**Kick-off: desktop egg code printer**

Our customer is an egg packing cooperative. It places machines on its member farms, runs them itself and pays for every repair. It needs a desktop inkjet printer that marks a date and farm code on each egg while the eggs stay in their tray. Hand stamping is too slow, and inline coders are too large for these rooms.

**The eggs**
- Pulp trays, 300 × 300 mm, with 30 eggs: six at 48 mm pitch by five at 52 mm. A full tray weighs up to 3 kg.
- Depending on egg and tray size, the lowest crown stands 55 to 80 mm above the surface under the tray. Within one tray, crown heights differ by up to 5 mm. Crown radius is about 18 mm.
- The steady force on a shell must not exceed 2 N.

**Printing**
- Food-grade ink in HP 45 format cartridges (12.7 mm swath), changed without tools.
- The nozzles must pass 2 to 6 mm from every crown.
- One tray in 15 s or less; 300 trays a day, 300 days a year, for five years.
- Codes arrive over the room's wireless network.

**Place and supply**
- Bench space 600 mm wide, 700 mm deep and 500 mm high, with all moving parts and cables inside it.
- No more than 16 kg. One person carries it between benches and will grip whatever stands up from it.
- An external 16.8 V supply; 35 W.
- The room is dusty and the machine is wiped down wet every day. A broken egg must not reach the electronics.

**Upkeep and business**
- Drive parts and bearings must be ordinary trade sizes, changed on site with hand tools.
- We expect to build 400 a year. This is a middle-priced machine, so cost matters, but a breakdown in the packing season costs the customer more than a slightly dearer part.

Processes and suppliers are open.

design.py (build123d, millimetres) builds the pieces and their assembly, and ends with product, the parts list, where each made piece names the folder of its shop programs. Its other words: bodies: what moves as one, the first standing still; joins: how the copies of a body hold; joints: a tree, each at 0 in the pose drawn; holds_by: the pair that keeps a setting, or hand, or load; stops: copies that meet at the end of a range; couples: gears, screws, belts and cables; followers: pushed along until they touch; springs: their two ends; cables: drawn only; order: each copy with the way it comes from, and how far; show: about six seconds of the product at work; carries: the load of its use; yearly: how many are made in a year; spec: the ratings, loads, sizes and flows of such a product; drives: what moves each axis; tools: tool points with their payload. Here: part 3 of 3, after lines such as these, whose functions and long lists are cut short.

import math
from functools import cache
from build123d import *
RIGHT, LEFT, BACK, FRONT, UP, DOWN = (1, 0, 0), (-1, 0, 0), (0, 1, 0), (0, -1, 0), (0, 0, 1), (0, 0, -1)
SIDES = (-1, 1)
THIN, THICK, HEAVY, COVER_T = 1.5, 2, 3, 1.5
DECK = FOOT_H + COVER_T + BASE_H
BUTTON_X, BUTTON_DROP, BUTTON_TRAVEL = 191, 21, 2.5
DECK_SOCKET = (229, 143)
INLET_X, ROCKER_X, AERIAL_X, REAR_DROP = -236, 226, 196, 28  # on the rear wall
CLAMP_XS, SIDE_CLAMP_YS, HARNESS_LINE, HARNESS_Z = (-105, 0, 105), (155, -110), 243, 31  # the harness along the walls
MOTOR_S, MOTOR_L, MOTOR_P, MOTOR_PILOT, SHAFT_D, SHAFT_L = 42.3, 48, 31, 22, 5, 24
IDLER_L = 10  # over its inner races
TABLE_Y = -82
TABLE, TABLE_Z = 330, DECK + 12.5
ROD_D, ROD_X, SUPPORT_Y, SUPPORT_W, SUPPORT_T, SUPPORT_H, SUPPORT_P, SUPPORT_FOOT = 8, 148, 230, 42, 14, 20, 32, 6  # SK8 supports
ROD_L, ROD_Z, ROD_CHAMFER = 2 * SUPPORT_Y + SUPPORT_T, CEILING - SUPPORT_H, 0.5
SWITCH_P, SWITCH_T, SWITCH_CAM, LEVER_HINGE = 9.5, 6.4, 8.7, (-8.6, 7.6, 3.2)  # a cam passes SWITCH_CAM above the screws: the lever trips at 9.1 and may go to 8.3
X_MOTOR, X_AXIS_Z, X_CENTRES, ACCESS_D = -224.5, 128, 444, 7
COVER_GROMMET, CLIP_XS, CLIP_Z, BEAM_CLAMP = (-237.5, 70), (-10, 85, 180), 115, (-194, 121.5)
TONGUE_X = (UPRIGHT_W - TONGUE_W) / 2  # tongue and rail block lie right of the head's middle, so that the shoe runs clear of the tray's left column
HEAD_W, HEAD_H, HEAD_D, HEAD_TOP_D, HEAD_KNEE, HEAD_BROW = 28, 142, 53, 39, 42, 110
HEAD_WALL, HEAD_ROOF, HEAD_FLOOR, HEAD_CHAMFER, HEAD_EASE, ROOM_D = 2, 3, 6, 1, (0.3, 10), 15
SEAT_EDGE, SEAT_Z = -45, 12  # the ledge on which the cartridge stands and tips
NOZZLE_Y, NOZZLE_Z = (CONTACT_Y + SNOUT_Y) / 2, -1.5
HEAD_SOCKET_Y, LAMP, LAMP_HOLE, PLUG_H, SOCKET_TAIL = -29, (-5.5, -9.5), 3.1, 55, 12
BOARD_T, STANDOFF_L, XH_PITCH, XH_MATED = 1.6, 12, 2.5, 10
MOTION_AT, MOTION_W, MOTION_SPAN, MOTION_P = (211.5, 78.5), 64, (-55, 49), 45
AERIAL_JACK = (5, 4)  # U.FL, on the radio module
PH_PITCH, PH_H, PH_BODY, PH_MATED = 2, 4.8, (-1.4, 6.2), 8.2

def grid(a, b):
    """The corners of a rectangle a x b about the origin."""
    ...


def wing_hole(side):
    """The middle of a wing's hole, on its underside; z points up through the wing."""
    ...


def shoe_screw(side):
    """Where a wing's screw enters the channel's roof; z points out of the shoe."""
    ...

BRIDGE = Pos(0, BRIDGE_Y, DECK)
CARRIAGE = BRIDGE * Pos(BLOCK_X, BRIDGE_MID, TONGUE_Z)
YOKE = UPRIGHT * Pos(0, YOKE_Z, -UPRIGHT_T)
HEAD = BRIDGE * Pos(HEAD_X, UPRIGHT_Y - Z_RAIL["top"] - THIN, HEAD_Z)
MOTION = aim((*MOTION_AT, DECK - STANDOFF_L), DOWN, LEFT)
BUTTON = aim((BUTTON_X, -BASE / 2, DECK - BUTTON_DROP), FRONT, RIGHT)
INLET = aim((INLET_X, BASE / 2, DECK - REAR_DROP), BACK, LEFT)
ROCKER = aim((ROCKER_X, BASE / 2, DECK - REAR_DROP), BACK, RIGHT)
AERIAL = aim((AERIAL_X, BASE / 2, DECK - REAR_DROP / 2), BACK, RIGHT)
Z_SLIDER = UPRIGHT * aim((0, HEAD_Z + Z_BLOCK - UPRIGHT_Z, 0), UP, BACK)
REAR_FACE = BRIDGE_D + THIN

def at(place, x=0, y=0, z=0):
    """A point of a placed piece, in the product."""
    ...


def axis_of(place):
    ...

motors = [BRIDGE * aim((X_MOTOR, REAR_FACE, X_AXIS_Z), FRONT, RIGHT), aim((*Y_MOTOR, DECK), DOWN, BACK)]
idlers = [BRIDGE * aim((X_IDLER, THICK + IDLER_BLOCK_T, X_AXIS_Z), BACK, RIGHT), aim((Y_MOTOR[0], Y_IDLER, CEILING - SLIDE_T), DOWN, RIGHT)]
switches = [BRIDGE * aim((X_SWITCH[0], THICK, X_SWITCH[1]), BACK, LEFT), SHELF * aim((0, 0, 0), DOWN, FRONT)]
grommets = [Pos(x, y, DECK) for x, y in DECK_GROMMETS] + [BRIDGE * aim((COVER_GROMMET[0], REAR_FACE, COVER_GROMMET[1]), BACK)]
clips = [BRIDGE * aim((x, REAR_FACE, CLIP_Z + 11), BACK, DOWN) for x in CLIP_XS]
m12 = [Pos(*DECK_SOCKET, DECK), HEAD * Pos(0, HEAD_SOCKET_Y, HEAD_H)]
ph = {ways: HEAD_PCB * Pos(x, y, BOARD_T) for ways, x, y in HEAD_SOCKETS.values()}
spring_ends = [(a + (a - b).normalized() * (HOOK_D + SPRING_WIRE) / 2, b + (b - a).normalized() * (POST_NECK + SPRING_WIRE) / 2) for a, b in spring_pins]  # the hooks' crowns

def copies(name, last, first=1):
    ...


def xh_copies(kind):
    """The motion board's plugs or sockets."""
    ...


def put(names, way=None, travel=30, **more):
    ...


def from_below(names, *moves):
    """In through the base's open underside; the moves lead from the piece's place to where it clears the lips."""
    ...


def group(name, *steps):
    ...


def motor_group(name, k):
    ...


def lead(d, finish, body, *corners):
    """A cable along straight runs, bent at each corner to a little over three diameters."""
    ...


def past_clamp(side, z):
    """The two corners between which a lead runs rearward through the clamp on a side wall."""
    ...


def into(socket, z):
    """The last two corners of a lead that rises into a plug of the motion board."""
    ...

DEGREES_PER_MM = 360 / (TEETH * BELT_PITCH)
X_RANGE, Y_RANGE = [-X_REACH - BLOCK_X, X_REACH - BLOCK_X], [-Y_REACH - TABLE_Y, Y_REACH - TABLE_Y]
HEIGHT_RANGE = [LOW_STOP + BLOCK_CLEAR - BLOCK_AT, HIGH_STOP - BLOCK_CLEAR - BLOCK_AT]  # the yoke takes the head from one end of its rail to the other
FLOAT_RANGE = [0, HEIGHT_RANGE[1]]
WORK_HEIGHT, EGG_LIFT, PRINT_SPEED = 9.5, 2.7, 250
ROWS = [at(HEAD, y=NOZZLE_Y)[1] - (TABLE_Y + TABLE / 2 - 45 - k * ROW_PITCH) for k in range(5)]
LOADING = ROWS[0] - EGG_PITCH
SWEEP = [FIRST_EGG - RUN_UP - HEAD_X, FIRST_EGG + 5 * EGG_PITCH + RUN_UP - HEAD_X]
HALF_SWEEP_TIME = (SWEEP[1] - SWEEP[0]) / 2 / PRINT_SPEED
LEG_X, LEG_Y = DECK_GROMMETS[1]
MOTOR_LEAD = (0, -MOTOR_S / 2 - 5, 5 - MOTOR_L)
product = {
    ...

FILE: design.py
    "bodies": {
        "frame": ["Base shell-1"],
        "table": ["Table-1", "Cross plate-1", "Belt jaw-2", *copies("Jaw screw", 4, 3), *copies("Ball bush", 4), *copies("Bush screw", 16), *copies("Table bracket", 2),
                  *copies("Bracket screw", 4), *copies("Bracket nut", 4), *copies("Table screw", 4), *copies("Table nut", 4)],
        "carriage": ["X block-1", "X wipers-1", "Carriage bracket-1", "Belt block-1", "Belt jaw-1", *copies("Jaw screw", 2), *copies("Carriage screw", 4), "Upright-1",
                     *copies("Upright washer", 4), *copies("Upright screw", 4), "Z rail-1", *copies("Z rail screw", 5), "Low stop-1", "High stop-1", *copies("Stop screw", 2)],
        "yoke": ["Spring yoke-1", *copies("Yoke washer", 2), *copies("Yoke screw", 2), *copies("Hook nut", 2), *copies("Hook screw", 2), *copies("Spring", 2)],
        "head": ["Z block-1", "Z wipers-1", "Head bracket-1", *copies("Z block screw", 4), "Head housing-1", *copies("Board spacer", 3), *copies("Cheek screw", 6),
                 *copies("Spring post", 2), *copies("Post screw", 2), "Ball plunger-1", "Plunger ball-1", "Cartridge-1", "Shoe plate-1", *copies("Sole screw", 3), "Shoe-1",
                 *copies("Shoe nut", 2), *copies("Shoe screw", 2), "Head board-1", "Pin block-1", *copies("Head board screw", 3), "Lamp-1", "Head rest-1", *copies("Rest screw", 2),
                 "Socket PH2-1", "Socket PH5-1", "Plug PH2-1", "Plug PH5-1", "Round socket-2", "Round plug ring-2", "Round plug-2"],
        "x rotor": ["Motor shaft-1", "Pulley-1", *copies("Set screw", 2)],
        "y rotor": ["Motor shaft-2", "Pulley-2", *copies("Set screw", 4, 3)],
        "x idler": ["Idler-1"],
        "y idler": ["Idler-2"],
        "x home": ["Home switch lever-1"],
        "y home": ["Home switch lever-2"],
        "start": ["Start button cap-1"],
        "power": ["Power switch rocker-1"],
    },
    # The set screws, the plunger and the screws of table, carriage and head go in with thread lock, which no join names
    "joins": [
        *[[nut, "Base shell-1", "press"] for nut in copies("Bottom nut", 12) + copies("Wall nut", 4) + copies("Standoff", 4)],
        *[[nut, "Bottom cover-1", "press"] for nut in copies("Foot nut", 4)],
        *[["Base shell-1", stud, "weld"] for stud in copies("Stud", 4)],  # capacitor discharge, before coating
        *[[nut, "Bridge-1", "press"] for nut in copies("Leg nut", 4) + copies("Lip nut", 8) + copies("X rail nut", 5)],
        *[[nut, "Bridge cover-1", "press"] for nut in copies("Clip nut", 3)],
        *[[nut, "Shoe plate-1", "press"] for nut in copies("Shoe nut", 2)],
        *[[f"{nut}-{k + 1}", f"Table bracket-{k // 2 + 1}", "press"] for nut in ("Table nut", "Bracket nut") for k in range(4)],
        *[[f"Rod support-{k + 1}", f"Guide rod-{k // 2 + 1}", "clamp"] for k in range(4)],
        *[[f"Rod buffer-{k + 1}", f"Guide rod-{k // 2 + 1}", "press"] for k in range(4)],  # rubber, stretched on by 5%
        *[[socket, "Motion board-1", "solder"] for socket in xh_copies("Socket")],
        *[[part, "Head board-1", "solder"] for part in ("Socket PH2-1", "Socket PH5-1", "Pin block-1")],
        *[[plug, socket, "press"] for plug, socket in zip(xh_copies("Plug"), xh_copies("Socket"))],  # friction locks that unplug by hand
        *[[f"Plug PH{n}-1", f"Socket PH{n}-1", "press"] for n in ph],
        *[[clamp, "Base shell-1", "glue"] for clamp in copies("Harness clamp", 5)],  # by their own adhesive pads
        ["Harness clamp-6", "Bridge-1", "glue"],
        ["Lamp-1", "Head housing-1", "glue"],
        *[[part, "Base shell-1", "snap"] for part in ("Power switch-1", *copies("Grommet", 2))],
        ["Grommet-3", "Bridge cover-1", "snap"],
        ["Cartridge-1", "Plunger ball-1", "snap"],  # a sprung ball gives way, not an arm
    ],

    "joints": [
        {"name": "y", "type": "slide", "on": "frame", "moves": "table", "at": [ROD_X, TABLE_Y, ROD_Z], "axis": BACK, "range": Y_RANGE},
        {"name": "x", "type": "slide", "on": "frame", "moves": "carriage", "at": at(CARRIAGE), "axis": RIGHT, "range": X_RANGE},
        {"name": "height", "type": "slide", "on": "carriage", "moves": "yoke", "at": at(YOKE), "axis": UP, "range": HEIGHT_RANGE,
         "holds_by": ["Yoke screw-1", "Upright-1"]},  # both screws clamp, each through its washer
        {"name": "float", "type": "slide", "on": "yoke", "moves": "head", "at": at(Z_SLIDER), "axis": UP, "range": FLOAT_RANGE},  # on the Z rail, counted from the rest
        *[{"name": f"{a} rotor", "type": "hinge", "on": "frame", "moves": f"{a} rotor", "at": at(p), "axis": way} for a, p, way in zip("xy", motors, (BACK, UP))],
        *[{"name": f"{a} idler", "type": "hinge", "on": "frame", "moves": f"{a} idler", "at": at(p, z=IDLER_L / 2), "axis": way} for a, p, way in zip("xy", idlers, (BACK, UP))],
        *[{"name": f"{a} home", "type": "hinge", "on": "frame", "moves": f"{a} home", "at": at(p, *LEVER_HINGE), "axis": way, "range": [0, 10.5]} for a, p, way in zip("xy", switches, (FRONT, UP))],
        {"name": "start", "type": "slide", "on": "frame", "moves": "start", "at": at(BUTTON), "axis": BACK, "range": [0, BUTTON_TRAVEL]},
        {"name": "power", "type": "hinge", "on": "frame", "moves": "power", "at": at(ROCKER, z=1), "axis": DOWN, "range": [0, 20]},
    ],
    "stops": [
        *[{"joint": "y", "at": end, "between": [f"Ball bush-{k}", f"Rod buffer-{k}"]} for k, end in enumerate(Y_RANGE, 1)],
        *[{"joint": "x", "at": end, "between": ["X wipers-1", f"Stop buffer-{k}"]} for k, end in enumerate(X_RANGE, 1)],
        *[{"joint": "height", "at": end, "between": ["Z wipers-1", f"Stop screw-{k}"]} for k, end in enumerate(HEIGHT_RANGE, 1)],  # the heads, on their spacers
        {"joint": "float", "at": FLOAT_RANGE[0], "between": ["Head rest-1", "Yoke screw-1"]},
        {"joint": "float", "at": FLOAT_RANGE[1], "between": ["Z wipers-1", "Stop screw-2"]},
    ],
    "couples": [
        *[{"follows": f"{a} rotor", "drive": a, "ratio": DEGREES_PER_MM, "between": [f"Pulley-{k}", f"Belt jaw-{k}"], "belt": f"{a.upper()} belt-1"} for k, a in enumerate("xy", 1)],
        *[{"follows": f"{a} idler", "drive": f"{a} rotor", "between": [f"Idler-{k}", f"Pulley-{k}"], "belt": f"{a.upper()} belt-1"} for k, a in enumerate("xy", 1)],
    ],
    "followers": [
        {"joint": "x home", "between": ["Home switch lever-1", "Belt block-1"], "toward": -1},
        {"joint": "y home", "between": ["Home switch lever-2", "Ball bush-3"], "toward": -1},
    ],
    "springs": [{"copy": f"Spring-{k}", "from": ["yoke", list(top)], "to": ["head", list(foot)]} for k, (top, foot) in enumerate(spring_ends, 1)],
    # At 0.6 A a motor holds 0.165 N m: on a pitch radius of 6.37 it stalls at 26 N, the belts' working pull.
    # Four fifths of that are left at 300 rpm, and over half at 600 rpm.
    "drives": [
        {"joint": "x", "by": ["Motor-1", "Motor shaft-1"], "rated": 14, "peak": 26, "speed": 400},
        {"joint": "y", "by": ["Motor-2", "Motor shaft-2"], "rated": 21, "peak": 26, "speed": 200},
    ],
    "tools": [
        {"on": "Cartridge-1", "at": at(HEAD, 0, NOZZLE_Y, NOZZLE_Z), "payload_kg": 0},
        {"on": "Table-1", "at": [0, TABLE_Y, TABLE_Z + THIN], "payload_kg": 3},
    ],
    # Rails
    #   16.8 V, 3 A: outside adapter > DC inlet > power switch (cuts motors and head) > J1 > fuse F1, 2.5 A > both motor drivers and both converters
    #   12 V, 2 A: converter U2 > J7 > head cable > head board and cartridge (1.2 A in a full stroke, 300 uF beside the drivers); also the button's lamp
    #   3.3 V, 1 A: converter U3 > controller, clock, RS-485; the head board has a 3.3 V regulator of its own
    # Loads and inputs
    #   X motor, 0.6 A a phase: driver A1, J2, four cores along the rear wall and up the left leg
    #   Y motor, 0.6 A a phase: driver A2, J3, two twisted pairs through the deck grommet
    #   X and Y home switches: J4 and J5, two cores each
    #   Start and stop button with its lamp: J6, four cores; pressed, it holds both drivers in reset, which cuts the motors, and a running job is dropped
    #   Head: J7, five cores (12 V, ground, RS-485 pair, print trigger) through both M12 connectors; D2 and D3 of each board clamp pair and trigger.  Aerial: coaxial lead to U1
    "cables": [
        # The head cable is PUR drag-chain cable, 5 x 0.34, for 5 million bends. Its first clip stands at mid travel, which leaves the free loop slack at both ends;
        # here that loop's points go with head, carriage and frame
        {"d": 6, "finish": "black rubber", "through": [
            ["head", at(m12[1], z=PLUG_H), UP], ["head", at(m12[1], -24, 21, PLUG_H + 46), (-0.75, 0.66, 0)], ["head", at(m12[1], -58, 45, PLUG_H + 15), (-0.1, 0.3, -1)],
            ["carriage", at(CARRIAGE, -57 - TONGUE_X, 22, 85), (0, 0.5, -1)], ["frame", (-193, 142, 165), (0, 0, -1)], ["frame", (-181, 134, 118), (0.8, -0.5, 0.3)],
            ["frame", (-142, 126, 160), (0.55, -0.2, 0.8)],
            *[["frame", list(Vector(at(clip, z=4.2)) + Vector(i * 6, 0, 0)), RIGHT] for clip in clips for i in SIDES], ["frame", at(m12[0], z=PLUG_H), DOWN]]},
        lead(3.5, "black rubber", "frame", at(motors[0], *MOTOR_LEAD), at(BRIDGE, X_MOTOR, REAR_FACE + MOTOR_L - 5, COVER_GROMMET[1]), at(grommets[2], z=14), at(grommets[2], z=-18),
             (LEG_X - 2.5, LEG_Y + 2, DECK + 12), (LEG_X - 2.5, LEG_Y + 2, 34), *past_clamp(-1, 34), (-216, 202, 34), (-216, HARNESS_LINE, 34),
             (178, HARNESS_LINE, 34), (178, 190, 34), (191.5, 150, 26), *into("x motor", 26)),
        *[lead(2.2, colour, "frame", at(Pos(0, -i * PH_PITCH, 0) * motors[1], *MOTOR_LEAD), at(grommets[0], 0, -i * PH_PITCH, MOTOR_L - 5), at(grommets[0], 0, -i * PH_PITCH, z - DECK),
               at(grommets[0], 22, -i * PH_PITCH, z - DECK), (-185, HARNESS_LINE, z), (186, HARNESS_LINE, z),
               *[Vector(p) + Vector(i * XH_PITCH, 0, 0) for p in ((208.5, 170, 26), *into("y motor", 26))])
          for i, colour, z in zip(SIDES, ("black plastic", "red plastic"), (27.5, 30))],  # a twisted pair to each phase
        lead(2.4, "grey rubber", "frame", at(switches[0], 0.8, -9.3, 3.2), at(switches[0], 0.8, -19.5, 3.2), at(BRIDGE, LEG_X + 2.5, 9, 122),
             (LEG_X + 2.5, LEG_Y - 2, DECK + 20), (LEG_X + 2.5, LEG_Y - 2, 39), *past_clamp(-1, 39), (-212, 202, 39), (-212, HARNESS_LINE, 39),
             (183, HARNESS_LINE, 39), (214, 190, 39), (214, 140, 29), *into("x home", 29)),
        lead(2.4, "grey rubber", "frame", at(switches[1], 0.8, -9.3, 3.2), at(switches[1], 0.8, -20, 3.2), *past_clamp(1, 24), *into("y home", 24)),
        lead(3, "grey rubber", "frame", at(BUTTON, 3, 3, -28), at(BUTTON, 3, 3, -35), (HARNESS_LINE, -195, 28), past_clamp(1, 28)[1], *into("button", 28)),
        lead(3, "grey rubber", "frame", at(m12[0], z=-SOCKET_TAIL), (*DECK_SOCKET, 21), *into("head", 21)),
        lead(1.8, "red plastic", "frame", at(INLET, z=-18.5), at(INLET, z=-40), (-215, 210, 24.5), (-178, HARNESS_LINE, 24.5), (192, HARNESS_LINE, 24.5), (208, 216, DECK - REAR_DROP),
             at(ROCKER, z=-34), at(ROCKER, z=-20)),
        lead(1.8, "red plastic", "frame", at(ROCKER, 7, 0, -20), at(ROCKER, 7, 0, -50), (235.75, 150, 31), *[Vector(p) + Vector(XH_PITCH / 2, 0, 0) for p in into("supply", 31)]),
        lead(1.8, "black plastic", "frame", at(INLET, 0, -4, -18.5), at(INLET, 0, -4, -40), (-215, 210, 22), (-178, HARNESS_LINE, 22), (196, HARNESS_LINE, 22), (233.25, 180, 27),
             *[Vector(p) - Vector(XH_PITCH / 2, 0, 0) for p in into("supply", 27)]),
        lead(1.2, "black plastic", "frame", at(AERIAL, z=-8), at(AERIAL, z=-40), (175, 150, 42), (175, MOTION_AT[1] + AERIAL_JACK[1], 42), at(MOTION, *AERIAL_JACK, 9), at(MOTION, *AERIAL_JACK, BOARD_T + 3.2)),
        # the head connector's five wires, 45 long, lie in an S over the board's edge; their plug passes the connector's hole end first
        *[lead(1.2, f"{colour} plastic", "head", at(m12[1], 1.3 * k, 0, -SOCKET_TAIL), at(m12[1], 1.3 * k, 0, -SOCKET_TAIL - 10), at(m12[1], 1.5 * k + 1, 10, -SOCKET_TAIL - 10),
               at(ph[5], 1 - PH_PITCH * k, PH_MATED + 9, PH_H / 2 - 10), at(ph[5], -PH_PITCH * k, PH_MATED + 9, PH_H / 2), at(ph[5], -PH_PITCH * k, PH_MATED, PH_H / 2))
          for k, colour in enumerate(("brown", "blue", "white", "black", "grey"), -2)],
        *[{"d": 0.9, "finish": colour, "through": [["head", at(HEAD, LAMP[0] + i * PH_PITCH / 2, LAMP[1], HEAD_H - HEAD_ROOF - 5), DOWN], ["head", at(ph[2], -i * PH_PITCH / 2, PH_MATED, PH_H / 2), DOWN]]}
          for i, colour in zip(SIDES, ("black plastic", "red plastic"))],
    ],
    "order": [
        put("Base shell-1"),
        put(copies("Stud", 4), DOWN, 60),
        put(copies("Standoff", 4), UP),
        *[from_below(nuts, (0, 0, 10), tuple(Vector(inward) * 30)) for nuts, inward in (
            (copies("Bottom nut", 4), BACK), (copies("Bottom nut", 8, 5), FRONT), (copies("Bottom nut", 10, 9), RIGHT), (copies("Bottom nut", 12, 11), LEFT))],
        from_below(copies("Wall nut", 2), (30, 0, 0)),
        from_below(copies("Wall nut", 4, 3), (-5, 0, 0), (0, 0, -15), (-25, 0, 0)),
        put(copies("Grommet", 2), UP),
        put(copies("Harness clamp", 3), FRONT),
        put("Harness clamp-4", RIGHT),
        put("Harness clamp-5", LEFT),

        group("y guides",
              put("Cross plate-1"), put(copies("Ball bush", 4), UP), put(copies("Bush screw", 16), DOWN), put(copies("Guide rod", 2), BACK, 400),
              put(["Rod buffer-1", "Rod buffer-3"], FRONT, 40), put(["Rod buffer-2", "Rod buffer-4"], BACK, 40),
              put(["Rod support-1", "Rod support-3"], FRONT), put(["Rod support-2", "Rod support-4"], BACK),
              # the belt's ends are clamped on the bench; the slack loop is slipped over pulley and idler as these go in
              put("Y belt-1", in_place="threaded"), put("Belt jaw-2", path=[(-2, 0, 0), (0, 0, 30)]), put(copies("Jaw screw", 4, 3), LEFT, 100)),
        put("@y guides", DOWN, 70),
        put(copies("Support screw", 8), UP),
        put(copies("Support nut", 8), DOWN, 60),
        *[from_below(f"Pinch screw-{k}", (-x, 0, 0), (0, -y, 0)) for k, (x, y) in enumerate(grid(60, 30), 1)],
        *[step for k, way in ((1, LEFT), (2, RIGHT)) for step in (
            group(f"table bracket {k}", put(f"Table bracket-{k}"), put(copies("Table nut", 2 * k, 2 * k - 1), DOWN), put(copies("Bracket nut", 2 * k, 2 * k - 1), way)),
            put(f"@table bracket {k}", UP, 50))],
        from_below(copies("Bracket screw", 2), (45, 0, 0)),
        from_below(copies("Bracket screw", 4, 3), (-45, 0, 0)),
        motor_group("y motor", 2),
        put("@y motor", UP),
        put(copies("Motor screw", 8, 5), DOWN, 60),
        group("y tensioner", put("Idler slide-1"), put(["Idler-2", "Idler races-2"], DOWN), put("Idler axle-2", DOWN)),
        put("@y tensioner", DOWN, 60),
        put("Switch bracket-1", DOWN, 60),
        put(copies("Stud nut", 4), DOWN, 60),
        put(["Home switch-2", "Home switch lever-2", "Home switch lugs-2"], DOWN, 50),
        put(copies("Switch spacer", 4, 3), DOWN, 50),
        put(copies("Switch screw", 4, 3), DOWN, 50),

        put(["Start button-1", "Start button cap-1"], FRONT, 40),
        put("Start button nut-1", BACK, 28),
        put("DC inlet-1", BACK),
        put("DC inlet nut-1", FRONT, 20),
        put(["Power switch-1", "Power switch rocker-1"], BACK),
        put("Aerial-1", BACK),
        put("Aerial nut-1", FRONT),
        put("Round socket-1", UP),
        from_below("Round socket nut-1", (0, 0, -20), (-15, 0, 0)),
        group("motion board", put("Motion board-1"), put(xh_copies("Socket"), DOWN)),
        from_below("@motion board", (0, 0, -5), (-20, 0, 0)),
        put(copies("Motion board screw", 4), DOWN, 60),
        from_below(xh_copies("Plug"), (0, 0, -12), (-20, 0, 0)),

        group("carriage",
              put("Upright-1"), put(["Z rail-1", "Z block-1", "Z wipers-1"], FRONT), put(copies("Z rail screw", 5, 4), FRONT),
              put(copies("Z rail screw", 3), FRONT, aside={"Z block-1": (0, 0, 50), "Z wipers-1": (0, 0, 50)}),
              put(["Low stop-1", "High stop-1"], FRONT), put(copies("Stop screw", 2), FRONT),
              put("Carriage bracket-1", BACK), put(copies("Upright washer", 4), FRONT), put(copies("Upright screw", 4), FRONT),
              put("Spring yoke-1", BACK), put(copies("Yoke washer", 2), FRONT), put(copies("Yoke screw", 2), FRONT), put(copies("Hook nut", 2), FRONT), put(copies("Hook screw", 2), FRONT)),
        group("x tensioner", put("Idler block-1"), put(["Idler-1", "Idler races-1"], BACK), put("Idler axle-1", BACK)),
        group("bridge cover", put("Bridge cover-1"), put(copies("Clip nut", 3), FRONT), put(copies("Stop buffer", 2), FRONT), put(copies("Buffer screw", 2), BACK), put("Grommet-3", BACK)),
        motor_group("x motor", 1),
        group("bridge",
              put("Bridge-1"), put(copies("Leg nut", 2), RIGHT, 10), put(copies("Leg nut", 4, 3), LEFT, 10), put(copies("Lip nut", 8), FRONT, 10), put(copies("X rail nut", 5), UP),
              put(["X rail-1", "X block-1", "X wipers-1"], DOWN, 60), put(copies("X rail screw", 5), DOWN, 60),
              put(["Home switch-1", "Home switch lever-1", "Home switch lugs-1"], BACK, 40), put(copies("Switch spacer", 2), BACK, 40), put(copies("Switch screw", 2), BACK, 40),
              put("Harness clamp-6", BACK, 40),
              put("@carriage", FRONT, 50), put("Belt block-1", DOWN, 50), put(copies("Carriage screw", 4), DOWN, 50),
              put("@x tensioner", BACK, 40), put(copies("Lock screw", 2), FRONT), put("Tension screw-1", RIGHT),
              # the belt is laid and clamped while the beam is open from behind
              put("X belt-1", in_place="threaded"), put("Belt jaw-1", path=[(0, 0, -2), (0, 40, 0)]), put(copies("Jaw screw", 2), DOWN, 40),
              put("@bridge cover", BACK, 50), put(copies("Bridge cover screw", 8), BACK), put("@x motor", BACK), put(copies("Motor screw", 4), FRONT, 50)),
        put("Table-1", UP),
        put(copies("Table screw", 4), UP),
        put("@bridge", UP, 80),
        put("Tee plate-1", LEFT),
        put("Tee plate-2", RIGHT),
        put(copies("Tee screw", 4), LEFT),
        put(copies("Tee screw", 8, 5), RIGHT),

        group("head bracket", put("Head bracket-1"), put("Head rest-1", BACK), put(copies("Rest screw", 2), FRONT, 60)),
        put("@head bracket", FRONT),
        put(copies("Z block screw", 4), FRONT, 60),
        group("head board", put("Head board-1"), put("Pin block-1", FRONT), put(["Socket PH2-1", "Socket PH5-1"], BACK)),
        group("shoe plate", put("Shoe plate-1"), *[put(f"Shoe nut-{k}", axis_of(wing_hole(i))) for k, i in enumerate(SIDES, 1)]),
        group("head",
              put("Head housing-1"), put(["Ball plunger-1", "Plunger ball-1"], UP, 60), put("Round socket-2", UP),
              put("Lamp-1", path=[(0, 0, -6), (0, 20, 0)]), put(copies("Board spacer", 3), BACK), put("@head board", BACK), put(copies("Head board screw", 3), BACK),
              put(["Plug PH2-1", "Plug PH5-1"], path=[(0, 0, 6), (0, 30, 0)]),
              put("@shoe plate", DOWN), put(copies("Sole screw", 3), DOWN), put("Shoe-1", DOWN), *[put(f"Shoe screw-{k}", axis_of(shoe_screw(i))) for k, i in enumerate(SIDES, 1)]),
        put("@head", FRONT, 70),
        put(copies("Cheek screw", 4) + ["Spring post-1"], LEFT),
        put(copies("Cheek screw", 6, 5) + ["Spring post-2"], RIGHT),
        put("Post screw-1", LEFT),
        put("Post screw-2", RIGHT),
        put("Spring-1", LEFT),
        put("Spring-2", RIGHT),
        *[put([f"Round plug-{k}", f"Round plug ring-{k}"], UP) for k in (1, 2)],
        put(copies("Cable clip", 3), BACK),
        put(copies("Clip screw", 3), BACK),

        group("bottom cover", put("Bottom cover-1"), put(copies("Foot nut", 4), UP)),
        put("@bottom cover", DOWN),
        put(copies("Bottom screw", 12), DOWN),
        *[put([f"Foot-{k}", f"Foot washer-{k}"], DOWN) for k in range(1, 5)],
        put(copies("Foot screw", 4), DOWN),
        put("Cartridge-1", turn={"at": at(HEAD, 0, SEAT_EDGE, SEAT_Z), "axis": RIGHT, "angle": 13.5}, path=[(0, -3, 12.8), (0, -60, 0)]),
    ],
    "show": [
        {"move": {"height": WORK_HEIGHT, "x": SWEEP[0], "y": LOADING}, "seconds": 0.6},
        {"move": {"start": BUTTON_TRAVEL}, "seconds": 0.1},
        *[step for k, row in enumerate(ROWS) for step in (
            {"move": {"start": 0, "y": row}, "seconds": 0.45},
            {"move": {"x": sum(SWEEP) / 2, "float": EGG_LIFT}, "seconds": HALF_SWEEP_TIME, "steady": True},
            {"move": {"x": SWEEP[(k + 1) % 2], "float": 0}, "seconds": HALF_SWEEP_TIME, "steady": True})],
        {"move": {"y": LOADING}, "seconds": 1.4, "steady": True},
        {"move": {"x": 0}, "seconds": 0.8, "steady": True},
    ],
    "carries": [{"on": ["Table-1"], "newtons": 30}],
    "spec": {
        "grams": 15000,
        "volts": 16.8, "watts": 35,
        "mates": [["Base shell-1", "NEMA 17"], ["Bridge cover-1", "NEMA 17"]],
    },
}
